Hi, we need our own arc welding robot for the two-station cells we sell to makers of frames and brackets. They lose hours to torch cables that snag on the fixtures. So: a floor-standing six-axis arm with a hollow wrist, the torch cable running inside it, 1,440 mm reach to the wrist centre. It carries 8 kg, centred up to 100 mm in front of the tool face. Axis speeds from the base up are 230, 230, 230, 430, 430 and 630°/s. The base must swing at least 150° each way, and the torch must turn at least 300° each way. I want ±0.1 mm repeatability at the wire tip. Welding is 350 A at 60 % duty with 1.2 mm wire, in spatter and dust.

Each robot brings its own 15 kg wire spool (270 mm across, 100 to 103 wide, 50.5 mm bore). There's no room for a drum beside the cell. The base has to sit 500 mm above the pit floor to suit our positioners, and the pit has four M20 anchors on a 420 mm square. The tool face is our usual one: six M4 on a 56 mm circle, with a 4 mm pin on a 72 mm circle. Robot, stand and full spool together must stay under 280 kg so that a small crane can place them. When the power goes, every axis must hold still and the robot must still know where it is.

We'll build about 400 a year, as a mid-priced machine: not the cheapest, but no exotic parts. We're a machine builder with a general metal shop and a foundry nearby. We can't grind or lap gear teeth, and there's no money for big permanent tools.

# The design

**What the arm has to hold**

The worst case at rest is the arm stretched out level. My link estimates are 14 kg for the lower arm, 32 kg for the elbow with its drives and feeder, 12 kg for the forearm and 3 kg for the wrist. With 8 kg of payload, the moment at the shoulder is 9.81 × (14×0.3 + 32×0.65 + 12×1.0 + 3×1.3 + 8×1.5) ≈ 520 N m. The elbow sees about 150 N m. The wrist's bending axis sees 9.81 × (8×0.22 + 3×0.07) ≈ 19 N m.

The geometry is 155 mm from the base axis to the shoulder, a 614 mm lower arm, and a forearm 640 mm long whose axis lies 200 mm above the elbow pivot. That gives 155 + 614 + 670.5 = 1,439.5 mm.

Two layout questions follow from the 520 N m. The elbow drive could sit on the turret and work through a parallel link. That takes about 9 kg off the elbow, or 9 × 9.81 × 0.614 = 54 N m, but adds a second link with its bearings and restricts the swing. I keep a plain serial arm. The spool could ride on the elbow, close to the feeder. Its 15.75 kg would add 95 N m and push the shoulder past the 600 N m of the reducer I want. The spool goes on the turret and the feeder on the elbow, in line with the forearm, so the torch cable stays short and straight.

**Six drives**

Every motor is a bought servo with a spring-applied brake and a multiturn encoder. A battery board behind a door in the connector plate keeps the turn counts through a power cut.

- J1: 1 kW through 78:22 gears and a hollow cycloidal reducer, 115:1, rated 290 N m and 880 at peak. Stretched out, the arm has about 73 kg m², so 880 N m brings it to 230°/s in a third of a second.
- J2: 2 kW and 121:1, 600 N m against 520.
- J3: 1 kW and 108:1, 245 N m against 150.
- J4: 400 W, a 48:36 belt and a hollow 50:1 strain wave unit, 59 N m against about 19 with the wrist bent square. Its crossed roller bearing takes 424 N m. The forearm and payload put about 90 N m on it at rest, 270 at three times gravity.
- J5: 150 W, a 32:20 belt and 50:1, 25 N m against 19.
- J6: 150 W, belt, bevels and a hollow ring gear, 44.6:1, 17 N m. With the payload 50 mm off the axis it needs 4.

The wrist motors could sit behind the elbow and drive through concentric tubes, but that takes two long tubes with their bearings round the torch cable, and bevel gears to turn each drive through a right angle. I put both motors in the forearm root, with a belt along each beam.

For J6 I would like a hollow reducer. The J4 unit shows what a 55 mm bore costs: 160 mm across and 3.6 kg, while the wrist is 138 mm. So J6 gets a gear train with no reducer behind it, and its play reaches the wire. Since we can't grind teeth, the mesh has to be adjustable. Shims set the bevels, and an eccentric cartridge, turned by two set screws from outside, sets the spur pair. With 0.02 mm play in each pair the flange turns 0.02/39 + 0.02/(15 × 5.57) = 0.75 mrad. The wire tip lies 48 mm off the axis, so it moves 0.04 mm.

**Structure**

Turret, lower arm, elbow, forearm and wrist housing are sand-cast A356. At 400 a year, patterns and cores are affordable and dies are not. The shapes have draft, and machining stock only at seats. The base is cast iron, where weight does no harm to the motion. Its deck is 14 mm thick under the J1 reducer's output and 20 mm from there to the wall, and stands on seven gussets.

Nine M10 screws hold the lower arm to the J2 reducer by friction: 9 × 45 kN × 0.15 × 0.052 m = 3,160 N m against a 1,500 N m peak. A bare M10 head has 106 mm² under it, so 45 kN would press at 425 MPa and crush cast aluminium. A 5 mm steel ring spreads that load.

J1 has a hard stop, because overrunning it would tear the harness. A hardened post, 131 mm from the axis, meets a soft steel bar. At 880 N m the force is 6.7 kN. The bar's neck, 34 × 20 mm and 97 mm away, sees 169 MPa and stays straight. A full-speed hit brings about 600 J and bends the bar, which is replaced from outside.

The stand is a 250 mm square tube welded between laser-cut plates. Brackets, tray and flat covers are laser-cut sheet, bent where needed, with no special tools. Shafts, sleeves and flanges are turned. The gears we make are hobbed and hardened, and ground on their seats but not on their teeth. The J6 pair is held on the pitch line for that, so that its seats run true with the teeth. The small lead dishes, 1,600 a year, are worth a mould. The single reel inside them is sintered nylon.

**Getting the lines through**

Nine lines rise through the 44 mm J1 sleeve and fill 46 % of it. They have 0.71 m free. The model shows them straight in its own pose; clamped so that they lie straight at J1's zero instead, they twist by 170° each way, or 240° a metre, in cable rated for 360°. The 70 mm² welding cable carries 350 × √0.6 = 271 A in the mean, against 355 A continuous.

The 22 mm torch cable runs through a 35 mm guide tube in J4, bows between the forearm beams and leaves through the flange. It ends in a rotary joint, so neither J4 nor J6 twists it.

The four leads of the wrist motors must also pass J4. Hung in a loop outside, they would snag like the cables we're replacing. Each is wound as a clock spring in its own dish. The 680 mm between its grips makes 1.72 turns at a mean radius of 63 mm and 2.64 turns at 41 mm. The difference is 332°, which covers the 330° of travel.

The spool bracket holds the wire conduit's gland, so the clear plastic cover carries no load. The main bought parts are motors, reducers, bearings, seals, belts, bevels, feeder, torch and connectors.

**Building and servicing it**

The J1 reducer goes into the turret, and both onto the base. The lines are then pulled up the sleeve with their plugs on. The largest plug is 30 mm and the narrowest passage 43, so the lines go in made up, the largest plug first. To change one later, some of its neighbours may have to come out of the sleeve. Shoulder, lower arm, elbow and forearm follow. The wrist is built and shimmed on the bench, slid between the beams and held by the J5 reducer on one side and a trunnion on the other. Belts are tensioned by sliding the motors. Lead drum, feeder, torch and spool come last.

**Check against the brief**

- Reach: met to the nearest millimetre, 1,439.5 mm against 1,440.
- Payload: met at rest on every axis. The shoulder is tightest, 520 of 600 N m on estimated masses.
- Speeds: to be tested. The J5 motor must run at 430/6 × 80 = 5,730 rpm. At the shoulder, 600 N m at 230°/s is 2.4 kW from a 2 kW motor, so full load at full speed is for short moves only.
- Base swing: met, ±170°. Torch turn: met, ±350°.
- Repeatability: to be tested. J6 play alone uses 0.04 mm where the gears mesh tightest, and depends on careful setting. Run-out of the unground teeth adds to it elsewhere, and must be measured round the full turn.
- Welding current: open. The 70 mm² cable carries 271 A against 355 A in free air, but its heating among eight other lines in the sleeve has still to be worked out. The torch is rated 350 A, and its duty is still to be confirmed.
- Spatter and dust: gaskets and lip seals shut the drives; to be tested.
- Spool, stand height, anchors and tool face: met, with a 50 mm spindle whose knob takes up widths from 100 to 103 mm, 500 mm of height, 22 mm holes on a 420 mm square, and six M4 on 56 mm with a 4 mm pin on 72 mm.
- Mass: 247 kg by estimate against 280, to be weighed.
- Holding without power: each axis has a spring-applied brake. The shoulder's must hold 520 / 121 = 4.3 N m at the motor; to be tested.
- Position without power: the encoders keep count on a 5.2 Ah battery. How long it lasts must be worked out from their catalogue current.
- Cost: not costed; a mid price isn't shown until we have quotes for 400 a year.

Some weak spots stay open. J2 to J6 have software limits and no hard stops. For J2 and J3 that isn't enough, since a control fault could swing the arm past its range and crush someone. That need is missed: before release both need hard stops that take the drive's peak torque and a full-speed hit, and the model below doesn't have them yet. At J2 the torque is 1,500 N m, or 15 kN at a radius of 100 mm. Stretched out, the masses above make about 50 kg m² about the shoulder, so a hit at 230°/s brings 0.5 × 50 × 4.0² = 400 J, and the motor's rotor adds to that. A rigid post would pass the blow on to the castings, so each stop needs a part that yields, as J1's bar does. Its size, its seats in the cast links and its room to bend past each end of the range, clear of the cable loops, have still to be worked out for both joints. The torch cable is inside, but the welding supply, gas hose and feeder lead still run outside the lower arm. They and the arm's power and signal cables hang in loops beside the shoulder and the elbow, and the wire conduit is a free arc of 2 m. All of these can still snag on fixtures, so that need is only partly met. Before release they need guards or a closer route, and I have to ask how near the fixtures come. J6 is coupled to J5, so the controller must compensate. The torch cable's bow has only about 12 mm to spare at full J5 bend, by estimate, to be checked on a mock-up. The life of cable and coiled leads needs a running test.

design.py (build123d, millimetres) builds the pieces and their assembly, and ends with product, the parts list, where each made piece names the folder of its shop programs. Its other words: bodies: what moves as one, the first standing still; joins: how the copies of a body hold; joints: a tree, each at 0 in the pose drawn; couples: gears, screws, belts and cables; cables: drawn only; order: each copy with the way it comes from, and how far; show: about six seconds of the product at work; stands: false if it is held, hung or bolted down; mounted: what a wall, door or bench holds; yearly: how many are made in a year; spec: the ratings, loads, sizes and flows of such a product; drives: what moves each axis; tools: tool points with their payload; unit: two parts of one bought reducer or screw. Part 1 of 6:

FILE: design.py
"""Six-axis hollow-wrist arc welding robot, 1,440 mm reach, on its pedestal.

Each link has its own frame: x forward, y to the robot's left, z up, with the origin on its joint.
"""

import functools
import math
from bisect import bisect
from itertools import accumulate
from typing import NamedTuple

from build123d import *


# ---------------------------------------------------------------- axes
PEDESTAL_H = 500
SHOULDER_X, SHOULDER_Z = 155, 450  # J2 from the middle of the base face
LOWER_L = 614  # J2 to J3
RISE = 200  # J3 to the axis of J4
FORE_L = 640  # J3 to J5 along the forearm
HAND_L = 120  # J5 to the flange face
POSE = dict(J1=-66, J2=48, J3=-27.5, J4=24, J5=70, J6=0)  # from the upright zero
TRAVEL = dict(J1=(-170, 170), J2=(-90, 155), J3=(-150, 85), J4=(-165, 165), J5=(-140, 140), J6=(-350, 350))

BASE = Pos(0, 0, PEDESTAL_H) * Rot(0, 0, -90)
TURRET = BASE * Rot(0, 0, POSE["J1"])
LOWER = TURRET * Pos(SHOULDER_X, 0, SHOULDER_Z) * Rot(0, POSE["J2"], 0)
ELBOW = LOWER * Pos(0, 0, LOWER_L) * Rot(0, POSE["J3"], 0)
FORE = ELBOW * Pos(0, 0, RISE) * Rot(POSE["J4"], 0, 0)
WRIST = FORE * Pos(FORE_L, 0, 0) * Rot(0, POSE["J5"], 0)
HAND = WRIST * Pos(HAND_L, 0, 0) * Rot(POSE["J6"], 0, 0)

# ---------------------------------------------------------------- shop standards
DRAFT = 1.5
STOCK = 3  # machining stock on castings
LEAD_IN = 0.5
EDGE_BREAK = 0.4  # on cut edges that a hand meets
FIT = 0.02  # a pilot is this much under its H7 seat, and a bonded bearing's seat this much over its ring
JOURNAL = 0.01  # a ground journal, k5, is this much over its bearing's bore
CLAMP_GAP = 0.2  # left between two pieces whose screws are to clamp a bearing ring
GASKET_T, GASKET_GAP = 1.5, 1.2  # flat gaskets as cut, and squeezed by a fifth
PITCH = {3: 0.5, 4: 0.7, 5: 0.8, 6: 1, 8: 1.25, 10: 1.5, 12: 1.75, 16: 2}
TAP_DRILL = {3: 2.5, 4: 3.3, 5: 4.2, 6: 5, 8: 6.8, 10: 8.5, 12: 10.2, 16: 14}
CLEAR = {3: 3.4, 4: 4.5, 5: 5.5, 6: 6.6, 8: 9, 10: 11, 12: 13.5, 16: 18}
HEAD = {3: 5.5, 4: 7, 5: 8.5, 6: 10, 8: 13, 10: 16, 12: 18, 16: 24}  # ISO 4762
KEY = {3: 2.5, 4: 3, 5: 4, 6: 5, 8: 6, 10: 8, 12: 10, 16: 14}
SPOT = {3: 6.5, 4: 8, 5: 10, 6: 11, 8: 15, 10: 18, 12: 20, 16: 28}
UP = (Align.CENTER, Align.CENTER, Align.MIN)
X, Y, Z = Vector(1, 0, 0), Vector(0, 1, 0), Vector(0, 0, 1)


def face(out, x=0, y=0, z=0):
    """The plane through (x, y, z) that looks along out."""
    return Plane((x, y, z), Y if out.X else X, out)


def radial(plane, r, angle, z):
    """The plane that looks outward from the axis of another, at radius r and height z."""
    return Plane(plane.location * Rot(0, 0, angle) * face(X, r, 0, z).location)


def spaced(count, first=0):
    return [first + 360 * k / count for k in range(count)]


def bolt_circle(d, angles):
    return [(d / 2 * math.cos(math.radians(a)), d / 2 * math.sin(math.radians(a))) for a in angles]


def grid(width, height, u=0, v=0):
    return [(u + i * width / 2, v + j * height / 2) for i, j in ((1, 1), (-1, 1), (-1, -1), (1, -1))]


def seen_on(plane, source, spots):
    """Spots of one plane as they lie on a parallel one."""
    return [tuple(plane.to_local_coords(source.from_local_coords(spot)))[:2] for spot in spots]


def profile(*points):
    """Half a section in (r, z), to be revolved about z; a third number rounds that corner."""
    with BuildSketch() as sketch:
        Polygon(*[p[:2] for p in points], align=None)
        for r, z, radius in (p for p in points if len(p) > 2):
            fillet(sketch.vertices().sort_by_distance((r, z, 0))[0], radius)
    return Plane.XZ * sketch.sketch.face()


def turned(*points, on=Plane.XY):
    return on * Solid.revolve(profile(*points), 360, Axis.Z)


def wrap(circles, inset=0):
    """A closed line wound counter-clockwise round circles (u, v, r), hollow where r < 0: for each its centre, radius, first and last point."""
    circles = [(Vector(u, v), r - inset) for u, v, r in circles]
    normals = []
    for (a, ra), (b, rb) in zip(circles, circles[1:] + circles[:1]):
        turn = math.degrees(math.acos((ra - rb) / (b - a).length))
        normals.append((b - a).normalized().rotate(Axis.Z, -turn))
    return [(c, r, c + normals[k - 1] * r, c + normals[k] * r) for k, (c, r) in enumerate(circles)]


def outline(circles, inset=0):
    if len(circles) == 1:
        return Face(Wire.make_circle(circles[0][2] - inset, Plane((*circles[0][:2], 0))))
    arcs, edges = wrap(circles, inset), []
    for (centre, r, first, last), following in zip(arcs, arcs[1:] + arcs[:1]):
        edges += [Edge.make_tangent_arc(first, Z.cross(first - centre) * r, last), Edge.make_line(last, following[2])]
    return Face(Wire(edges))


def rounded(*corners):
    """The circles that round the corners (u, v, radius) of a counter-clockwise polygon."""
    points, circles = [Vector(u, v) for u, v, _ in corners], []
    for k, (_, _, r) in enumerate(corners):
        back, on = (points[k - 1] - points[k]).normalized(), (points[(k + 1) % len(points)] - points[k]).normalized()
        centre = points[k] + (back + on).normalized() * r / math.sin(math.radians(back.get_angle(on)) / 2)
        circles.append((centre.X, centre.Y, math.copysign(r, on.cross(back).Z)))
    return circles


def box_of(u0, u1, v0, v1, r):
    """The circles of a rectangle with round corners."""
    return [(u1 - r, v1 - r, r), (u0 + r, v1 - r, r), (u0 + r, v0 + r, r), (u1 - r, v0 + r, r)]


def prism(circles, on, height, draft=0, inset=0, edge=0):
    """An outline raised from a plane, with draft and a rounded top edge."""
    with BuildPart() as block:
        extrude(outline(circles, inset), amount=height, dir=Z, taper=draft)
        if edge:
            fillet(block.faces().sort_by(Axis.Z)[-1].edges(), edge)
    return on * block.part.solid()


def slab(circles, right, left, draft=DRAFT, edge=0):
    """A side outline in (x, z) that is drawn both ways from the parting y = 0."""
    other = [(u, -v, r) for u, v, r in reversed(circles)]
    return prism(circles, face(-Y), -right, draft, edge=edge).fuse(prism(other, face(Y), left, draft, edge=edge))


def blend(builder, shape, r, above=-math.inf):
    """Joins a shape to the casting that is being built, with a fillet where the two meet."""
    add(shape)
    fillet([edge for edge in builder.edges(Select.NEW) if edge.center().Z > above], r)


# ---------------------------------------------------------------- machined features
class Holes(NamedTuple):
    """A pattern of holes in a face. kind: "tap", "tap through", "drill", "point" (it ends in the drill's cone), "ream", "bore"
    or "spot" (a flat seat that opens upward by above)."""
    on: Plane
    at: list
    d: float
    depth: float
    kind: str = "drill"
    above: float = 0
    fine: float = 0  # the pitch of a fine thread

    @property
    def pitch(self):
        return self.fine or PITCH[self.d]

    @property
    def core(self):
        return self.d - self.fine if self.fine else TAP_DRILL[self.d]

    @property
    def drilled(self):
        return self.depth + 3 * self.pitch if self.kind == "tap" else self.depth

    def solids(self):
        r = self.d / 2
        edge = [(r, self.above), (r, -self.depth)]
        if self.kind == "tap":
            edge += [(self.core / 2, -self.depth), (self.core / 2, -self.drilled)]
        tool = turned((0, self.above), *edge, (0, -self.drilled - 0.3 * self.d * (self.kind == "point")))
        return [place * tool for place in self.places()]

    def places(self, lift=0):
        return [self.on.location * Pos(u, v, lift) for u, v in self.at]


class Seat(NamedTuple):
    """A stepped bore: (diameter, depth) from the widest down, each mouth with a lead-in; it is cleared upward by above."""
    on: Plane
    steps: tuple
    above: float = 0

    def solids(self):
        points, top = [(0, self.above)], 0
        for k, (d, depth) in enumerate(self.steps):
            if k == 0 and self.above:
                points += [(d / 2, self.above), (d / 2, -depth)]
            else:
                points += [(d / 2 + LEAD_IN, -top), (d / 2, -top - LEAD_IN), (d / 2, -depth)]
            top = depth
        return [turned(*points, (0, -top), on=self.on)]


class Land(NamedTuple):
    """A milled flat or pocket: all within the outline is taken off down to the plane."""
    on: Plane
    circles: list
    above: float

    def solids(self):
        return [prism(self.circles, self.on, self.above)]


def machine(features):
    """Cuts the features from the part that is being built: flats and seats first, then the holes."""
    for feature in features.values():
        if not isinstance(feature, Holes):
            add(feature.solids(), mode=Mode.SUBTRACT)
    for spot in (True, False):
        holes = [s for f in features.values() if isinstance(f, Holes) and (f.kind == "spot") == spot for s in f.solids()]
        if holes:
            add(holes, mode=Mode.SUBTRACT)


# ---------------------------------------------------------------- lofted bodies
def section(x, y0, y1, z0, z1, n, mid, slope):
    """The outline across x: y0 to y1 wide at height mid, z0 to z1 high; n is 2 for an ellipse and 6 for a near square."""
    y, half, edges = (y0 + y1) / 2, (y1 - y0) / 2, []
    for high in (z1 - mid, z0 - mid):
        lean = slope * abs(high)
        turns = [k * math.pi / 200 for k in range(201)]
        rise = [abs(math.sin(t)) ** (2 / n) if 0 < k < 200 else 0 for k, t in enumerate(turns)]
        fine = [(y + (half - lean * r) * math.copysign(abs(math.cos(t)) ** (2 / n), math.cos(t)), mid + high * r) for t, r in zip(turns, rise)]
        run = [0, *accumulate(math.dist(a, b) for a, b in zip(fine, fine[1:]))]
        fine = [Vector(x, *p) for p in fine]
        spots = [(bisect(run, s := run[-1] * k / 12) - 1, s) for k in range(1, 12)]
        points = [fine[0], *(fine[i] + (fine[i + 1] - fine[i]) * ((s - run[i]) / (run[i + 1] - run[i])) for i, s in spots), fine[-1]]
        ways = [Vector(0, -lean, way * high).normalized() * (run[-1] / 12) for way in (1, -1)]
        edges.append(Edge.make_spline(points, ways, parameters=list(range(13)), scale=False))
    return Wire(edges)


def even(rows, count):
    """Rows at even steps, on curves that pass through the given ones and never overshoot them."""
    steps = [b[0] - a[0] for a, b in zip(rows, rows[1:])]
    rates = [[(v - u) / h for u, v in zip(a, b)] for a, b, h in zip(rows, rows[1:], steps)]
    slopes = [rates[0], *([2 * p * q / (p + q) if p * q > 0 else 0 for p, q in zip(a, b)] for a, b in zip(rates, rates[1:])), rates[-1]]
    for i in range(count):
        s, k = i * sum(steps) / (count - 1), 0
        while k < len(steps) - 1 and s > steps[k]:
            s, k = s - steps[k], k + 1
        t, h = s / steps[k], steps[k]
        yield [(1 + 2 * t) * (1 - t) ** 2 * a + t * (1 - t) ** 2 * h * p + t * t * (3 - 2 * t) * b + t * t * (t - 1) * h * q for a, b, p,
               q in zip(rows[k], rows[k + 1], slopes[k], slopes[k + 1])]


def body(rows, at, mid=0, wall=0, draft=DRAFT, count=14):
    """A smooth solid through rows (station, width from, to, height from, to, n), parted at height mid; with wall, the room inside it."""
    if wall:
        slope = lambda k, i: (rows[min(k + 1, len(rows) - 1)][i] - rows[max(k - 1, 0)][i]) / (rows[min(k + 1, len(rows) - 1)][0] - rows[max(k - 1, 0)][0])
        rows = [(r[0], *(r[i] + wall * math.hypot(1, slope(k, i)) * (1 if i % 2 else -1) for i in range(1, 5)), r[5]) for k, r in enumerate(rows)]
    return Solid.make_loft([at * section(*r, mid, math.tan(math.radians(draft))) for r in even(rows, count)])


UPRIGHT = Plane((0, 0, 0), Z, Y)  # rows (z, x from, x to, y from, y to, n)

# ---------------------------------------------------------------- bought drives, to catalogue sizes
class Servo(NamedTuple):
    """An AC servo motor: the flange seats on z = 0, the shaft points to -z, the sockets to +x."""
    name: str
    square: float
    length: float
    flange: float
    pilot: float
    pilot_h: float
    pcd: float
    screw: int
    shaft: float
    shaft_l: float
    key: float  # 0: a flat
    end_screw: int
    grams: int

    @property
    def bolts(self):
        return bolt_circle(self.pcd, spaced(4, 45))


J2_MOTOR = Servo("AC servo motor 2 kW 6.4 N m, flange 130, oil seal, 24 V brake, multiturn encoder", 130, 215, 12, 110, 6, 145, 8, 22, 55, 6, 6, 9400)
MAIN_MOTOR = Servo("AC servo motor 1 kW 3.2 N m, flange 100, oil seal, 24 V brake, multiturn encoder", 100, 170, 10, 95, 5, 115, 6, 19, 45, 6, 6, 5200)
J4_MOTOR = Servo("AC servo motor 400 W 1.27 N m, flange 80, 24 V brake, multiturn encoder", 80, 136, 8, 70, 3, 90, 6, 14, 30, 0, 5, 2700)
WRIST_MOTOR = Servo("AC servo motor 150 W 0.48 N m, flange 40, 24 V brake, multiturn encoder", 40, 118, 4, 30, 2.5, 46, 4, 8, 25, 0, 3, 650)
SHAFT_COLLAR, KEY_OUT, FLAT = 12, 2.5, 1


class Reducer(NamedTuple):
    """A reducer with its own output bearing: the output face lies on z = 0, the input side is +z."""
    name: str
    ratio: float
    out_d: float
    body_d: float
    flange_d: float
    flange: tuple  # from, to; the second is the face that seats
    length: float
    bore: float
    case_pcd: float
    case_screw: int
    case_angles: tuple
    out_pcd: float
    out_screw: int
    out_angles: tuple
    out_t: float
    grams: int
    pin: tuple  # the dowel that clocks the output: diameter, pitch circle, angle
    crank_r: float = 0
    planet_r: float = 0
    planet_z: float = 0

    @property
    def case_bolts(self):
        return bolt_circle(self.case_pcd, self.case_angles)

    @property
    def out_bolts(self):
        return bolt_circle(self.out_pcd, self.out_angles)

    @property
    def flange_t(self):
        return self.flange[1] - self.flange[0]


def triples(spread):
    return [a + k * spread for a in spaced(3, 60) for k in (-1, 0, 1)]


J1_UNIT = Reducer("cycloidal reducer, hollow, size 50C, 32.54 to 1, 490 N m, with centre gear", 32.54, 160, 182, 222, (36, 56), 64, 56, 204, 10, spaced(8, 22.5), 130,
                  10, triples(20), 22, 14600, (8, 130, 20), 56, 24, 66)
J2_UNIT = Reducer("cycloidal reducer, size 60N, 121 to 1, 600 N m, with input gear", 121, 130, 152, 183, (20, 36), 52, 38, 168, 8, spaced(12, 15), 104, 10, triples(20),
                  19, 8900, (8, 72, 60), 35, 24, 3.5)
J3_UNIT = Reducer("cycloidal reducer, size 25N, 108 to 1, 245 N m, with input gear", 108, 94, 110, 133, (18, 32), 48, 32, 122, 6, spaced(12, 15), 74, 8, triples(24), 18,
                  3800, (6, 55, 72), 25, 16, 3.5)
J4_UNIT = Reducer("strain wave reducer, hollow unit 40, 50 to 1, 96 N m, bore 55, on a crossed roller bearing for a moment of 424 N m", 50, 100, 127, 160, (16, 28), 56, 55,
                  144, 6, spaced(12, 15), 72, 6, spaced(6), 16, 3600, (5, 72, 30))
J5_UNIT = Reducer("strain wave reducer, flat unit 20, 50 to 1, 25 N m", 50, 54, 64, 84, (15, 20), 23, 0, 74, 3, spaced(8, 22.5), 32, 5, spaced(6, 30), 10, 520, (4, 32, 0))
CASE_NOSE, PLANET_W, CARRIER_WEB = 9, 9, 3
RING_CORD, RING_GROOVE, RING_DEPTH = 2, 2.8, 1.5  # O-rings: squeezed by a quarter, they fill three quarters of the groove
THIN_BEARING, SHAFT_BEARING, CROSS_BEARING = (60, 78, 10), (10, 22, 6), (70, 100, 13)
J1_SEAL, J6_SEAL, GEAR_SEAL, BEVEL_SEAL = (48, 62, 8), (80, 90, 4), (55, 63, 5), (10, 19, 7)
J1_MODULE, J1_TEETH = 2, (22, 78)
J6_MODULE, J6_TEETH, J6_SHIFT, BEVEL_TEETH = 1, (14, 78), 0.3, (15, 30)
J1_BACKLASH, J6_BACKLASH = 0.05, 0.01  # modules, off each gear: J6 has no reducer behind its gears, which are set to this with shims and an eccentric
J1_CENTRES, J6_CENTRES = J1_MODULE * sum(J1_TEETH) / 2, J6_MODULE * (sum(J6_TEETH) / 2 + J6_SHIFT)


class Belt(NamedTuple):
    """An endless HTD belt: the driven pulley at the origin, the motor's on +x."""
    pitch: float
    teeth: int
    driven: int
    motor: int

    def radius(self, teeth):
        return teeth * self.pitch / (2 * math.pi)

    @property
    def centres(self):
        r1, r2, c = self.radius(self.driven), self.radius(self.motor), self.pitch * self.teeth / 2
        for _ in range(6):
            a = math.asin((r1 - r2) / c)
            c = (self.pitch * self.teeth - r1 * (math.pi + 2 * a) - r2 * (math.pi - 2 * a)) / (2 * math.cos(a))
        return c

    @property
    def slant(self):
        return math.asin((self.radius(self.driven) - self.radius(self.motor)) / self.centres)

    @property
    def name(self):
        return f"timing belt HTD {self.pitch}M, {BELT_W} wide, endless, {self.pitch * self.teeth} long"


J4_BELT, J5_BELT, J6_BELT = Belt(5, 98, 48, 36), Belt(3, 202, 32, 20), Belt(3, 245, 64, 16)
BELT_W, PULLEY_FACE, PULLEY_RIM = 9, 10.5, 1
PITCH_LINE, GROOVE_R, GROOVE_DEPTH = 0.12, 0.32, 0.43  # of the pitch

# ---------------------------------------------------------------- sizes of the links
FOOT, FOOT_T, FOOT_BOLTS, FOOT_DOWELS = 360, 22, 320, [(110, 160), (110, -160)]
BASE_R, BASE_H, BASE_WALL = 159, 175, 8
BASE_RIM_R = BASE_R + 1 - math.tan(math.radians(DRAFT)) * (BASE_H - FOOT_T)
BOX_W, BOX_L, BOX_H = 286, 295, 135  # the connector box behind the base
DECK_UNDER, DECK_TOP, J1_FACE = 108, 128, 122  # the deck that carries the J1 reducer, 20 thick right out to the wall
DECK_RIBS, DECK_RIB_T, DECK_RIB_R = (-120, -80, -40, 0, 40, 80, 120), 10, 100  # gussets from the deck down the wall, in degrees from the front
DECK_RIB = rounded((DECK_RIB_R, DECK_UNDER + 14, 5), (DECK_RIB_R, DECK_UNDER - 14, 10), (BASE_R - 22, 10, 8), (BASE_R + 6, 10, 5), (BASE_R + 6, DECK_UNDER + 14, 5))
BOX_WINDOW = box_of(-120, 120, 24, 112, 12)
STOP_R, STOP_Z, STOP_POST = 131, 152, (20, 70)  # a hardened post in the turret meets the stop bar one degree beyond the range of J1
STOP_SEAT = STOP_POST[0] - 0.05  # it stays tight in warm aluminium
STOP_HEAD, STOP_HEAD_W, STOP_BOLTS = (-272, -228), 136, [(-250, 45), (-250, -45)]  # where the bar is bolted onto the connector box
DRAIN_AT, DRAIN_Z, SUMP_D = 100, 115, 96  # the grease of J1 goes in above the gears, and out by a sump under the reducer and a way through the deck
SLEEVE_D, SLEEVE_BORE, J1_BUNDLE_D, BUNDLE_D, ARM_BUNDLE_D = 48, 44, 40, 35, 30  # the bundles: through J1, under the shoulder, and along the arm
BUSH_D, BUSH_FLOOR, BUSH_LAND = 60, 251, 257  # the bell mouth over the sleeve

TURRET_UNDER, TURRET_DECK, BOWL_FLOOR, GUARD_LAND = 178, 253, 249, 247
TUB_ROWS = [(160, -161, 161, -161, 161, 2), (225, -161, 161, -161, 161, 2), (290, -161, 178, -160, 160, 2), (350, -161, 206, -158, 158, 2),
            (410, -161, 232, -156, 156, 2)]
TUB_SIDE = rounded((268, 414, 6), (14, 260, 60), (-196, 260, 6), (-196, 172, 6), (268, 172, 6))
TUB_WALL = 9
PYLON = [(SHOULDER_X, SHOULDER_Z, 94), (62, 250, 12), (120, 250, 12)]
PYLON_POCKET = [(134, 326, 12), (94, 342, 12), (84, 286, 12), (116, 286, 12)]
SHOULDER_R, HUB_TAPER = 101, 1.2  # a cast hub narrows by this much toward its joint face
HUB_RIGHT, HUB_LEFT, CARRIER_Y = -62, 15, -72  # faces of the shoulder and elbow housings, and of their reducers
MOTOR_WALL = -9  # where the motors' bores begin
LIFT_LUG, LIFT_EYE = [(134, 564, 6), (92, 564, 6), (88, 500, 6), (138, 500, 6)], (112, 556)
J1_MOTOR_AT, J1_PORTS = 135, [(30, 58)]  # degrees from the front; the grease inlet
J1_MARK_AT, J1_MARK_PAD, J1_MARK_SIDES = -8, box_of(150, 165, 172, 200, 3), (-34, 4)
SPOOL_PAD, SPOOL_PAD_Y = box_of(-62, 40, 184, 248, 8), 164

ARM_FACE, ARM_WEB, ARM_OUTER, ARM_MID, ARM_WALL = -64, -90, -154, -128, 7
ARM_HUB_R, ARM_PORT_D, ARM_COVER_D, ARM_COVER_T = (96, 80), (130, 98), (160, 128), 3
ARM_ROWS = [(0, -88, 88, -147, -72, 4), (90, -86, 66, -151, -77, 4), (190, -86, 36, -160, -92, 4.5), (290, -86, 22, -165, -99, 4.5), (400, -80, 28, -165, -99, 4.5),
            (510, -72, 54, -157, -94, 4.5), (LOWER_L, -72, 72, -147, -84, 4)]
ARM_EYE, ARM_EYE_D = (-28, 232), 50  # the hand hole in the inner face
ARM_PANEL = box_of(-58, -10, 278, 388, 10)
ARM_PORTS, ARM_PORT = [(-22, 180), (-18, 450)], 44  # the harness enters and leaves by the outer face
ARM_CLIPS, HARNESS_CLIPS, CLIP_Y = [(-46, 270), (-46, 370)], [(2, 112), (2, 515)], -169  # for the welding leads and for the harness
ARM_STUDS, STUD_Y = [(-44, 112), (0, 112)], -75  # tapped for the user's cable clamps

ELBOW_R, NECK_BOSS = 88, (114, 16, 22)
NECK_ROWS = [(-56, -30, 62, -56, 9, 4), (0, -62, 136, -58, 10, 4.5), (45, -40, 186, -60, 12, 4.5), (95, 46, 224, -64, 34, 4), (140, 76, 229, -64, 54, 3.5),
             (180, 92, 225, -44, 44, 3.5)]
CHIN = [(66, -60, 14), (14, -60, 12), (30, -108, 10), (62, -96, 10)]
DRUM_R, DRUM_FRONT, DRUM_BORE, J4_FACE = 95, 236, 172, 195
CASE_REAR, CASE_FLOOR, CASE_FRONT, CASE_RIM = 70, 132, 144, 9
CASE = [(161, 26, 30), (0, 0, 64), (161, -26, 30)]  # belt case of J4 in (y, z) about its axis
J4_BELT_X, J4_SLEEVE_D, CABLE_BORE, SLEEVE_LIP = 117, 54, 50, (61, 3)
TRAY_Z, TRAY_T, TRAY_PAD = 94, 5, box_of(-60, 42, -62, 16, 11)
J4_TAKE_UP, WRIST_TAKE_UP = 2, 3  # the motors slide this far each way to tighten their belts

ROOT_X, ROOT_R, ROOT_WALL, FORE_NECK_R, FORE_NECK_X = 240, 93, 209, 58, 189
BEAM_IN, BEAM_SEAT, BEAM_FACE, COVER_H = 72, 79, 88, 18
BEAM_NOSE = [(654, -59, 26), (702, -22, 22), (702, 22, 22), (654, 57, 26)]
BEAM_HIGH = 79
BEAM_TOP, BEAM_BOTTOM = [(480, BEAM_HIGH, 400), (306, BEAM_HIGH, 28)], [(322, -55, 30), (480, -44, 400)]
BEAM_SIDE, BEAM_DRAFT = rounded(*BEAM_NOSE, *BEAM_TOP, (264, 32, 20), (264, -30, 20), *BEAM_BOTTOM), 2
COVER_SIDE = rounded(*BEAM_NOSE, *BEAM_TOP[:1], (308, BEAM_HIGH, 28), (281, 36, 22), (281, -28, 22), (326, -54.7, 30), *BEAM_BOTTOM[1:])
BEAM_POCKET = rounded((586, -38, 14), (586, 50, 14), (480, 65, 386), (316, 65, 14), (298, 30, 14), (298, -20, 14), (330, -40, 16), (480, -30, 414))
COVER_INSET, COVER_RIM, COVER_WALL, COVER_LUG, NOTCH_W = 4, 17, 4, 5, 9
COVER_BOLTS = [(691, -15), (691, 15), (650, 47), (565, 58.5), (480, 68.5), (425, 69.5), (345, 69.5), (291, 4), (345, -43.5),
               (425, -38), (500, -36.5), (575, -42.5), (650, -48)]
WRIST_MOTOR_Y, WRIST_MOTOR_Z, WRIST_BELT_Y = 71, 42, 94.5
J5_MOTOR_X, J6_MOTOR_X = (FORE_L - math.sqrt(belt.centres ** 2 - WRIST_MOTOR_Z ** 2) for belt in (J5_BELT, J6_BELT))
PLATE_T, PLATE_SLOTS = 4, [(33, -5), (-14, -31), (14, -31)]  # motor plates, about the motor: one screw between the belt's strands and two below them
BEAM_PAD, J5_MARK_AT, J5_MARK_PAD = box_of(468, 498, 60, 84, 6), 68, (57, 11)  # the second pad: its distance from J5, and its radius
CLIP_RISE, P_CLIP_LEG = 2.8, 10  # from a clip's seat to its bore, and from the bundle's side to its screw
GUIDE_D, GUIDE_WALL, GUIDE_X, GUIDE_SPACER = 35, 1.5, (-6, 424), 25  # the tube that keeps the torch cable off the leads of the wrist motors
BELLY_Z, BELLY_X, BELLY_W, BELLY_BOLTS = -GUIDE_D / 2 - CLIP_RISE - GUIDE_SPACER, 313, 150, grid(62, 139, 363)  # the cover under these motors

WRIST_R, WRIST_HUB_R, WRIST_SIDE, WRIST_FACE, WRIST_END, CUP_END = 69, 42, 70, 98, 101, 118
WRIST_ROWS = [(0, -68, 68, -39, 39, 5), (30, -68, 68, -44, 44, 4.2), (55, -68, 68, -56, 56, 3), (78, -68.5, 68.5, -67, 67, 2.15),
              (WRIST_END + STOCK, -WRIST_R, WRIST_R, -WRIST_R, WRIST_R, 2)]
CHEEK_RIGHT, CHEEK_LEFT, WRIST_THROAT = -24, 44, 62
J5_FACE, CHEEK_BORE, CARTRIDGE_D, CARTRIDGE_X = 64, 42, 26, (20, 80)
J5_PILOT, J5_PILOT_IN = (16, 26), 8  # the pin that centres the wrist on its reducer
GEAR_SEAL_X, TRUNNION_PCD, CUP_PCD, CUP_PIN = 74.5, 50, 113, (4, 10)
# Disc springs, in series under each of two shoulder screws, hold the cartridge's ears down on shims, which set the bevel mesh. Its bore is eccentric,
# and two set screws turn it from outside and lock each other: so the spur pair's centres are set by 0.09 each way, in mesh and with the cup on
EAR_T, EAR_BOLTS, SHIM, CARTRIDGE_OFFSET = 5, [(0, 17.5), (0, -17.5)], (4, 8, 0.5), 0.75
EAR_SHOULDER, EAR_SPRINGS, EAR_SLOT, MESH_SCREW_L = (5, 8), 5, 5.5, 12
CARTRIDGE_EARS = [(0, 17, 6.5), (-0.5, 0, 12.8), (0, -17, 6.5), (0.5, 0, 12.8)]
EAR_SEAT = face(X, CARTRIDGE_X[1] - EAR_T - SHIM[2], -J6_CENTRES, CARTRIDGE_OFFSET)

# ---------------------------------------------------------------- where the drives sit in their links
J1_UNIT_AT = face(Z, z=J1_FACE)
J2_UNIT_AT = face(Y, SHOULDER_X, CARRIER_Y, SHOULDER_Z)
J3_UNIT_AT = face(Y, 0, CARRIER_Y)
J4_UNIT_AT = face(-X, J4_FACE, 0, RISE)
J5_UNIT_AT = face(Y, FORE_L, J5_FACE)
J1_MOTOR_ON = Plane(Rot(0, 0, J1_MOTOR_AT) * Pos(J1_CENTRES, 0, TURRET_DECK) * Rot(0, 0, 90))
J2_MOTOR_ON = Plane((SHOULDER_X, HUB_LEFT, SHOULDER_Z), -X, Y)
J3_MOTOR_ON = Plane((0, HUB_LEFT, 0), -Z, Y)
J4_MOTOR_ON = Plane((CASE_FRONT, J4_BELT.centres, RISE), -Z, X)
J5_MOTOR_ON = Plane((J5_MOTOR_X, WRIST_MOTOR_Y, WRIST_MOTOR_Z), -Z, -Y)
J6_MOTOR_ON = Plane((J6_MOTOR_X, -WRIST_MOTOR_Y, WRIST_MOTOR_Z), -Z, Y)


def mirrored(spots):
    """Spots or circles of a side view, as they lie on a face that looks to the left."""
    return [(u, -v, *rest) for u, v, *rest in reversed(spots)]


def case_holes(unit, at, depth):
    seat = at.offset(unit.flange[1])
    on = Plane(seat.origin, seat.x_dir, -seat.z_dir)
    return Holes(on, seen_on(on, at, unit.case_bolts), unit.case_screw, depth, "tap")


def motor_holes(motor, on, depth):
    return Holes(on, motor.bolts, motor.screw, depth, "tap")


def output_holes(unit, at, grip):
    """The clearance holes for a reducer's output screws, drilled from the side of their heads."""
    on = Plane(at.offset(-grip).origin, at.x_dir, -at.z_dir)
    return Holes(on, seen_on(on, at, unit.out_bolts), CLEAR[unit.out_screw], grip + 1)


PIN_SHANK, PIN_ROOM = {8: 6, 6: 5, 5: 4, 4: 3}, 1.5  # a diamond pin's shank by its head


def pin_hole(unit, at=Plane.XY, way=1):
    """The hole for the dowel of a reducer's output: for its shank in the link, or with way -1 for its head in the reducer."""
    d, pcd, angle = unit.pin
    on = Plane(at.origin, at.x_dir, at.z_dir * way)
    return Holes(on, seen_on(on, at, bolt_circle(pcd, [angle])), PIN_SHANK[d] if way > 0 else d, d + PIN_ROOM, "ream")


def zero_mark(on, depth=5):
    """One of the two holes that line up across a joint at its zero, and take the pins of the mastering gauge."""
    return Holes(on, [(0, 0)], 4, depth, "ream")


def spot_faces(holes, d, above=STOCK + 1):
    return Holes(holes.on, holes.at, d, 0, "spot", above)


def ports(on, spots, depth, kind="tap"):
    """Grease ports M10 x 1 for taper plugs to DIN 906."""
    return Holes(on, spots, 10, depth, kind, fine=1)


def ring_step(shaft):
    """The counterbore for an O-ring that sits on a pilot, under its flange."""
    return shaft + 2 * RING_DEPTH, RING_GROOVE


# the two brackets that hold the harness at each end of the J1 sleeve: u runs along the tab to the bend
HARNESS_T, HARNESS_R, HARNESS_TAB, HARNESS_BOLTS, HARNESS_EYE = 6, 10, 30, [(9, 0), (23, 0)], (45, 40)
HARNESS_LEG = HARNESS_TAB + HARNESS_R + HARNESS_T
BASE_BRACKET_AT = Plane((-115, HARNESS_LEG + J1_BUNDLE_D / 2 + CLIP_RISE, DECK_UNDER), -Y, -Z)
TURRET_BRACKET_AT = Plane((HARNESS_LEG + BUNDLE_D / 2 + CLIP_RISE, -94, TURRET_DECK), -X, Z)
# the bracket behind the turret that carries the far end of the harness's arch: u runs back along its foot, v to the right
SUPPLY_AT, SUPPLY_FOOT, SUPPLY_BOLTS = Plane((-95, -48, 256), -X, Z), 24, [(10, 12), (10, -12)]


# ---------------------------------------------------------------- base
BASE_HOLES = output_holes(J1_UNIT, J1_UNIT_AT, J1_FACE - DECK_UNDER)
PLATE_BOLTS = [(y, z) for y in (-130, -65, 0, 65, 130) for z in (13, 122)]
STOP_PAD = box_of(STOP_HEAD[0] - 4, STOP_HEAD[1] + 4, -STOP_HEAD_W / 2 - 4, STOP_HEAD_W / 2 + 4, 12)
BRACKET_LAND = box_of(-6, HARNESS_LEG - 2, -16, 16, 11)
DRAIN_ON, DRAIN_RIB = radial(Plane.XY, BASE_R - 1, DRAIN_AT, DRAIN_Z), box_of(70, BASE_R - 5, -10, 10, 3)
# the welding current comes in at the side of the connector box, well away from the encoders' socket
WELD_SOCKET_ON, WELD_BOLTS = Plane(Pos(0, -BOX_W / 2, -STOCK) * Rot(-DRAFT, 0, 0) * face(-Y, -235, 0, 81).location), [(0, 20), (0, -20)]
BASE_CUTS = {
    "foot": Land(face(-Z), box_of(-BOX_L - 20, FOOT / 2 + 12, -FOOT / 2 - 12, FOOT / 2 + 12, 12), STOCK + 1),
    "deck underside": Seat(face(-Z, z=DECK_UNDER), ((176, 0), ring_step(SLEEVE_D)), STOCK + 1),
    "J1 output holes": BASE_HOLES,
    "sleeve holes": Holes(face(-Z, z=DECK_UNDER), bolt_circle(60, spaced(4, 45)), 4, 8, "tap"),
    "bracket land": Land(BASE_BRACKET_AT, BRACKET_LAND, STOCK + 1),
    "bracket holes": Holes(BASE_BRACKET_AT, HARNESS_BOLTS, 6, 12, "tap"),
    "earth hole": Holes(Plane((-35, -48, DECK_UNDER), -X, -Z), [(0, 0)], 5, 8.5, "tap"),
    "dowel holes": Holes(face(-Z), FOOT_DOWELS, 12, FOOT_T + 1, "ream"),
    "rim": Holes(face(Z, z=BASE_H), [(0, 0)], 2 * BASE_R + 10, 0, "spot", STOCK + 1),
    "reducer seat": Seat(face(Z, z=DECK_TOP), ((196, 0), (J1_UNIT.out_d, DECK_TOP - J1_FACE), (SUMP_D, DECK_TOP - J1_FACE + 2),
                                                   (SLEEVE_D, DECK_TOP - DECK_UNDER + STOCK + 1)), STOCK + 1),
    "J1 pin hole": pin_hole(J1_UNIT, J1_UNIT_AT),
    "sump hole": Holes(face(Z, z=J1_FACE - 2), bolt_circle(SUMP_D - 9, [DRAIN_AT]), 6, 5),
    "drain plug hole": ports(DRAIN_ON, [(0, 0)], 12),
    "drain way": Holes(DRAIN_ON, [(0, 0)], 9, 119, "point"),
    "J1 zero hole": zero_mark(radial(Plane.XY, BASE_R - 2, J1_MARK_AT, BASE_H - 8)),
    "stop land": Land(face(Z, z=STOP_Z), [(u, v, r + 2) for u, v, r in STOP_PAD], STOCK + 1),
    "stop notch": Land(face(Z, z=STOP_Z - 2), box_of(-BASE_R - 13, -STOP_R + 3, -52, 52, 11), BASE_H - STOP_Z + 3),
    "stop holes": Holes(face(Z, z=STOP_Z), STOP_BOLTS, 16, STOP_Z - BOX_H + BASE_WALL + 1, "tap through"),
    "bolt seats": Holes(face(Z, z=FOOT_T - 2), grid(FOOT_BOLTS, FOOT_BOLTS), SPOT[16], 0, "spot", STOCK),
    "bolt holes": Holes(face(Z, z=FOOT_T - 2), grid(FOOT_BOLTS, FOOT_BOLTS), CLEAR[16], FOOT_T - 1),
    "box face": Land(face(-X, -BOX_L), box_of(-BOX_W / 2 - 12, BOX_W / 2 + 12, -BOX_H - 12, 12, 12), 2 * STOCK + 1),
    "plate holes": Holes(face(-X, -BOX_L), mirrored(PLATE_BOLTS), 5, 11.5, "tap"),
    "welding socket hole": Holes(WELD_SOCKET_ON, [(0, 0)], 24, 12),
    "welding socket holes": Holes(WELD_SOCKET_ON, WELD_BOLTS, 4, 12, "tap through"),
}


@functools.cache
def base_outer():
    under = Plane.XY.offset(-STOCK)
    well = BASE_RIM_R - BASE_WALL
    with BuildPart() as base:
        revolve(profile((0, -STOCK), (BASE_R + 1.5, -STOCK), (BASE_RIM_R, BASE_H + STOCK), (0, BASE_H + STOCK)), Axis.Z)
        blend(base, prism(box_of(-BOX_L - 2 * STOCK, -40, -BOX_W / 2, BOX_W / 2, 10), under, BOX_H + STOCK, DRAFT, edge=6), 6, 0)
        blend(base, prism(box_of(-FOOT / 2, FOOT / 2, -FOOT / 2, FOOT / 2, 10), under, FOOT_T + STOCK, DRAFT, edge=2), 5, 0)
        revolve(profile((0, DECK_TOP + STOCK), (well - 2, DECK_TOP + STOCK, 6), (well, BASE_H + 10), (0, BASE_H + 10)), Axis.Z, mode=Mode.SUBTRACT)
        blend(base, prism(STOP_PAD, Plane.XY.offset(BOX_H - 4), STOP_Z + STOCK - BOX_H + 4, DRAFT), 4)
    return base.part


@functools.cache
def base_core():
    """The room under the deck and in the connector box, with its prints below and behind."""
    room = BASE_R - BASE_WALL
    with BuildPart() as rib:
        extrude(face(-Y) * outline(DECK_RIB), amount=DECK_RIB_T / 2, both=True)
        fillet([edge for side in rib.faces().filter_by(Axis.Y) for edge in side.edges()], 3)
    with BuildPart() as core:
        revolve(profile((0, -40), (room - 2, -40), (room, -STOCK), (room - 2, DECK_UNDER + 3, 8), (96, DECK_UNDER + 3), (80, DECK_UNDER - STOCK),
                        (18, DECK_UNDER - STOCK), (18, DECK_TOP + STOCK), (17, DECK_TOP + 25), (0, DECK_TOP + 25)), Axis.Z)
        add([Rot(0, 0, angle) * rib.part for angle in DECK_RIBS], mode=Mode.SUBTRACT)
        fillet(core.edges(Select.NEW), 3)
        add(prism(box_of(-132, 132, 6, 102, 8), face(X, -BOX_L + 19), BOX_L - 113))
        add(prism(box_of(-131, 131, 30, BOX_H - BASE_WALL, 8), face(X, -BOX_L + 19), BOX_L - BASE_R - 23))
        add(prism(BOX_WINDOW, face(X, -BOX_L - 20), 40))
        add([Rot(0, 0, DRAIN_AT) * prism(DRAIN_RIB, face(-Z, z=DRAIN_Z), 9, 5), prism(BRACKET_LAND, BASE_BRACKET_AT.offset(-6), 6 + STOCK, 5, inset=2)],
            mode=Mode.SUBTRACT)
    return core.part


def make_base():
    with BuildPart() as base:
        add(base_outer())
        add(base_core(), mode=Mode.SUBTRACT)
        machine(BASE_CUTS)
    return base.part


# ---------------------------------------------------------------- turret
J1_BEARING_Z, J1_BEARING_SEAT = 227, THIN_BEARING[1] + FIT  # the bearing comes pressed on the centre gear, slides in, and is bonded
J1_SEAL_Z = J1_BEARING_Z + THIN_BEARING[2] + 1
SHOULDER_RIGHT = face(-Y, SHOULDER_X, HUB_RIGHT, SHOULDER_Z)
TURRET_CUTS = {
    "underside": Holes(face(-Z, z=TURRET_UNDER), [(0, 0)], 360, 0, "spot", 12),
    "gear room": Seat(face(-Z, z=TURRET_UNDER), ((J1_UNIT.body_d, 9), (168, J1_BEARING_Z - TURRET_UNDER), (J1_BEARING_SEAT, J1_SEAL_Z - 1 - TURRET_UNDER),
        (72, J1_SEAL_Z - TURRET_UNDER), (J1_SEAL[1], J1_SEAL_Z + J1_SEAL[2] - TURRET_UNDER), (SLEEVE_D + 3, 86))),
    "J1 case holes": case_holes(J1_UNIT, J1_UNIT_AT, 18),
    "stop hole": Seat(face(-Z, STOP_R, 0, TURRET_UNDER), ((STOP_SEAT, STOP_Z + STOP_POST[1] - TURRET_UNDER),)),
    "fixture holes": Holes(face(Z, z=TURRET_DECK + 10), bolt_circle(270, (45, 180, 240, 300)), CLEAR[6], 30),  # to bolt it down on its underside
    "bush seat": Seat(face(Z, z=BUSH_LAND), ((BUSH_D + 12, 0), (BUSH_D, BUSH_LAND - BUSH_FLOOR)), 22),
    "supply land": Land(SUPPLY_AT, box_of(-4, SUPPLY_FOOT + 18, -30, 30, 8.5), 6),
    "supply holes": Holes(SUPPLY_AT, SUPPLY_BOLTS, 6, 12, "tap"),
    "J1 zero hole": zero_mark(radial(Plane.XY, 167, J1_MARK_AT, TURRET_UNDER + 10), 6),
    "J2 zero hole": zero_mark(radial(SHOULDER_RIGHT, SHOULDER_R, 0, -8)),
    "J1 motor land": Land(J1_MOTOR_ON, box_of(-57, 57, -57, 57, 11), 10),
    "J1 motor seat": Seat(J1_MOTOR_ON, (ring_step(MAIN_MOTOR.pilot), (MAIN_MOTOR.pilot, MAIN_MOTOR.pilot_h + 2), (56, 57))),
    "J1 motor holes": motor_holes(MAIN_MOTOR, J1_MOTOR_ON, 12),
    "J1 plug seats": Holes(face(Z, z=GUARD_LAND), J1_PORTS, 20, 0, "spot", 16),
    "J1 plug holes": ports(face(Z, z=GUARD_LAND), J1_PORTS, 24, "tap through"),
    "bracket land": Land(TURRET_BRACKET_AT, box_of(-4, HARNESS_LEG + 4, -14, 14, 8.5), 6),
    "bracket holes": Holes(TURRET_BRACKET_AT, HARNESS_BOLTS, 6, 12, "tap"),
    "guard land": Land(face(Z, z=GUARD_LAND), box_of(6, 56, 88, 138, 11), 5),
    "guard holes": Holes(face(Z, z=GUARD_LAND), [(36, 100), (36, 124)], 6, 12, "tap"),
    "shoulder face": Holes(SHOULDER_RIGHT, [(0, 0)], 2 * SHOULDER_R + 4, 0, "spot", STOCK + 1),
    "J2 reducer seat": Seat(SHOULDER_RIGHT, ((J2_UNIT.flange_d + 3, CARRIER_Y + J2_UNIT.flange[1] - HUB_RIGHT),
                                             (J2_UNIT.body_d, CARRIER_Y + J2_UNIT.length + 1 - HUB_RIGHT))),
    "J2 motor bore": Holes(face(-Y, SHOULDER_X, MOTOR_WALL, SHOULDER_Z), [(0, 0)], J2_MOTOR.pilot, HUB_LEFT + STOCK + 1 - MOTOR_WALL, "bore"),
    "J2 case holes": case_holes(J2_UNIT, J2_UNIT_AT, 16),
    "J2 motor land": Land(J2_MOTOR_ON, box_of(-66, 66, -66, 84, 11), STOCK + 1),
    "J2 motor seat": Seat(J2_MOTOR_ON, (ring_step(J2_MOTOR.pilot),)),
    "J2 motor holes": motor_holes(J2_MOTOR, J2_MOTOR_ON, 15),
    "J2 plug hole": ports(J2_MOTOR_ON, [(0, 72)], 28),
    "J2 grease way": Holes(J2_MOTOR_ON, [(0, 72)], 6, 36),
    "lifting eye": Holes(face(-Y, 0, -40), [LIFT_EYE], 12, 46),
    "spool pad": Land(face(Y, 0, SPOOL_PAD_Y), mirrored(box_of(-74, 52, 172, 262, 11)), STOCK + 1),
    "spool holes": Holes(face(Y, 0, SPOOL_PAD_Y), mirrored(grid(66, 40, -6, 216)), 8, 14, "tap"),
}


@functools.cache
def turret_outer():
    with BuildPart() as turret:
        add(body(TUB_ROWS, UPRIGHT, draft=0, count=9))
        add(slab(TUB_SIDE, -180, 180), mode=Mode.INTERSECT)
        add(prism(box_of(-60, 320, TURRET_DECK + 3, 480, 6), face(-Y, 0, HUB_RIGHT + 2), 120, -DRAFT), mode=Mode.SUBTRACT)  # the lower arm swings here
        add(slab(PYLON, HUB_RIGHT + 4, HUB_LEFT - 5, edge=6))
        add(turned((0, HUB_RIGHT - STOCK), (SHOULDER_R - HUB_TAPER, HUB_RIGHT - STOCK), (SHOULDER_R + 0.5, 0), (SHOULDER_R, HUB_LEFT + STOCK, 6), (0, HUB_LEFT + STOCK),
                   on=face(Y, SHOULDER_X, 0, SHOULDER_Z)))
        add(prism(LIFT_LUG, face(-Y), 24, 2, edge=3))
        add(slab(J1_MARK_PAD, *J1_MARK_SIDES))
        blend(turret, prism(mirrored(SPOOL_PAD), face(Y, 0, 90), SPOOL_PAD_Y + STOCK - 90, DRAFT, inset=-2), 4)
        add(prism(PYLON_POCKET, face(-Y, 0, -6), 60, -2), mode=Mode.SUBTRACT)
    return turret.part


@functools.cache
def turret_cores():
    """The bowl under the shoulder motor, the rooms under the deck, and the bore of the shoulder."""
    with BuildPart() as bowl:
        add(body(TUB_ROWS, UPRIGHT, wall=TUB_WALL, draft=0, count=9))
        add(prism(mirrored([(250, 398, 6), (200, 398, 6), (10, 300, 6), (10, BOWL_FLOOR + 6, 6), (250, BOWL_FLOOR + 6, 6)]), face(Y, 0, HUB_LEFT + STOCK + 2), 170),
            mode=Mode.INTERSECT)
    with BuildPart() as under:
        revolve(profile((120, 160), (149.5, 160), (149, 235, 6), (121, 235, 6)), Axis.Z)
        with Locations((*tuple(J1_MOTOR_ON.origin)[:2], 165)):
            Cylinder(37, 80, align=UP, mode=Mode.SUBTRACT)
        with Locations((STOP_R + 2, 0, 165)):
            Cylinder(24, 80, align=UP, mode=Mode.SUBTRACT)
        with Locations((-10, 160, 165)):
            Box(104, 46, 80, align=UP, mode=Mode.SUBTRACT)
        with Locations((*TURRET_CUTS["guard holes"].at[1], 224)):
            Cylinder(11, 20, align=UP, mode=Mode.SUBTRACT)
        revolve(profile((0, 135), (110, 135), (150, 150), (151, TURRET_UNDER - STOCK), (82, TURRET_UNDER - STOCK, 3), (81, J1_BEARING_Z - STOCK, 6),
                        (20, J1_BEARING_Z - STOCK), (20, 258), (0, 258)), Axis.Z)
    seat, floor = CARRIER_Y + J2_UNIT.flange[1] - STOCK, CARRIER_Y + J2_UNIT.length + 1 - STOCK
    shoulder = turned((0, -105), (88, -105), (90, HUB_RIGHT - STOCK), (89, seat), (73, seat), (72, floor), (62, floor), (61, -2, 6), (52, -2), (52, HUB_LEFT + STOCK),
                      (51, 50), (0, 50), on=face(Y, SHOULDER_X, 0, SHOULDER_Z))
    return [bowl.part, under.part, shoulder]


def make_turret():
    with BuildPart() as turret:
        add(turret_outer())
        add(turret_cores(), mode=Mode.SUBTRACT)
        machine(TURRET_CUTS)
    return turret.part

# ---------------------------------------------------------------- lower arm
def hub_cuts(joint, unit, z, k):
    inner, outer = face(Y, 0, ARM_FACE, z), face(-Y, 0, ARM_OUTER, z)
    holes = output_holes(unit, face(Y, 0, CARRIER_Y, z), CARRIER_Y - ARM_WEB)
    return {
        f"{joint} inner face": Holes(inner, [(0, 0)], 2 * ARM_HUB_R[k] + 2, 0, "spot", STOCK + 1),
        f"{joint} pilot": Seat(inner, ((unit.out_d, ARM_FACE - CARRIER_Y),)),
        f"{joint} cover seat": Seat(outer, ((2 * ARM_HUB_R[k] - 14, 0), (ARM_COVER_D[k] + 1, ARM_COVER_T)), STOCK + 1),
        f"{joint} screw seat": Holes(holes.on, [(0, 0)], ARM_PORT_D[k] - 4, 0, "spot", STOCK + 1),
        f"{joint} output holes": holes,
        # every third is widened at both ends, so that the fixture's screw heads lie under the faces that are milled
        **{f"{joint} {side} fixture seats": Holes(on, seen_on(on, holes.on, holes.at[::3]), 13, STOCK + 5.5, "point")
           for side, on in (("outer", holes.on.offset(STOCK + 1)), ("inner", face(Y, 0, CARRIER_Y + STOCK + 1, z)))},
        f"{joint} pin hole": pin_hole(unit, face(Y, 0, CARRIER_Y, z)),
        f"{joint} zero hole": zero_mark(radial(inner, ARM_HUB_R[k], 180 * k, -6)),
        f"{joint} plug hole": ports(holes.on, [(0, 0)], CARRIER_Y - ARM_WEB + 1, "tap through"),
        f"{joint} cover holes": Holes(outer.offset(-ARM_COVER_T), bolt_circle(ARM_COVER_D[k] - 14, spaced(6 - 2 * k, 30 + 15 * k)), 4, 14, "tap through"),
    }


ARM_CUTS = {
    **hub_cuts("J2", J2_UNIT, 0, 0),
    **hub_cuts("J3", J3_UNIT, LOWER_L, 1),
    "clip seats": Holes(face(-Y, 0, CLIP_Y), ARM_CLIPS + HARNESS_CLIPS, 28, 0, "spot", STOCK + 1),
    "clip holes": Holes(face(-Y, 0, CLIP_Y), ARM_CLIPS + HARNESS_CLIPS, 6, 26, "tap through"),
    "earth hole": Holes(Plane((14, ARM_WEB, LOWER_L + 12), -Z, -Y), [(0, 0)], 5, 8.5, "tap"),
    "stud holes": Holes(face(Y, 0, STUD_Y), mirrored(ARM_STUDS), 6, 18, "tap through"),
}


@functools.cache
def lower_arm_outer():
    top, low = ARM_FACE + STOCK, ARM_OUTER - STOCK
    with BuildPart() as arm:
        add(body(ARM_ROWS, UPRIGHT, ARM_MID))
        for r, z in zip(ARM_HUB_R, (0, LOWER_L)):
            blend(arm, turned((0, low), (r - 0.5, low, 10), (r + 0.5, ARM_MID), (r - HUB_TAPER, top), (0, top), on=face(Y, 0, 0, z)), 8)
        blend(arm, turned((0, -112), (37, -112), (33, -90, 3), (0, -90), on=face(Y, ARM_EYE[0], 0, ARM_EYE[1])), 3)
        add([turned((0, CLIP_Y - 2), (11, CLIP_Y - 2), (13, -140), (0, -140), on=face(Y, x, 0, z)) for x, z in ARM_CLIPS + HARNESS_CLIPS])
        blend(arm, [turned((0, -90), (10, -90), (8, STUD_Y, 1.5), (0, STUD_Y), on=face(Y, x, 0, z)) for x, z in ARM_STUDS], 3)
        add(prism(mirrored(ARM_PANEL), face(Y, 0, -101), 10, -20), mode=Mode.SUBTRACT)
        for unit, z in ((J2_UNIT, 0), (J3_UNIT, LOWER_L)):  # the pilots are cast in, relieved in the middle
            r = unit.out_d / 2 - STOCK
            add(turned((0, CARRIER_Y - 1.5), (14, CARRIER_Y - 1.5, 3), (18, CARRIER_Y + STOCK), (r - 1, CARRIER_Y + STOCK, 3), (r, top + 1), (0, top + 1),
                       on=face(Y, 0, 0, z)), mode=Mode.SUBTRACT)
    return arm.part


@functools.cache
def lower_arm_core():
    """The hollow of the arm and its hubs, with a print through each opening."""
    web, rim = ARM_WEB - 2, ARM_OUTER + 16
    with BuildPart() as core:
        add(body(ARM_ROWS, UPRIGHT, ARM_MID, ARM_WALL))
        with Locations(face(Y, 0, web + 0.5), face(Y, 0, web + 0.5, LOWER_L)):
            Cylinder(70, 30, align=UP, mode=Mode.SUBTRACT)
        for r, d, z in zip(ARM_HUB_R, ARM_PORT_D, (0, LOWER_L)):
            add(turned((0, -195), (d / 2 - 1, -195), (d / 2, ARM_OUTER - STOCK), (d / 2, rim), (r - 9, rim, 4), (r - 9, web, 4), (0, web), on=face(Y, 0, 0, z)))
        add(turned((0, ARM_MID), (ARM_EYE_D / 2 + 1, ARM_MID), (ARM_EYE_D / 2 - 1, -60), (0, -60), on=face(Y, ARM_EYE[0], 0, ARM_EYE[1])))
        add([turned((0, -195), (ARM_PORT / 2 - 1, -195), (ARM_PORT / 2 + 1, ARM_MID), (0, ARM_MID), on=face(Y, x, 0, z)) for x, z in ARM_PORTS])
    return core.part


def make_lower_arm():
    with BuildPart() as arm:
        add(lower_arm_outer())
        add(lower_arm_core(), mode=Mode.SUBTRACT)
        machine(ARM_CUTS)
    return arm.part


# ---------------------------------------------------------------- elbow
J4_SEAT = J4_FACE - J4_UNIT.flange[1]
CASE_BACK = face(-X, CASE_REAR, 0, RISE)
CASE_BOLTS, LID_BOLTS = [*bolt_circle(119, (110, 180, 250)), (75, 55.5), (75, -55.5)], [(96, 54.5), (96, -54.5), (150, 51.5), (150, -51.5), (186.5, 0)]
CASE_INSIDE = face(-X, CASE_FLOOR, J4_BELT.centres, RISE)
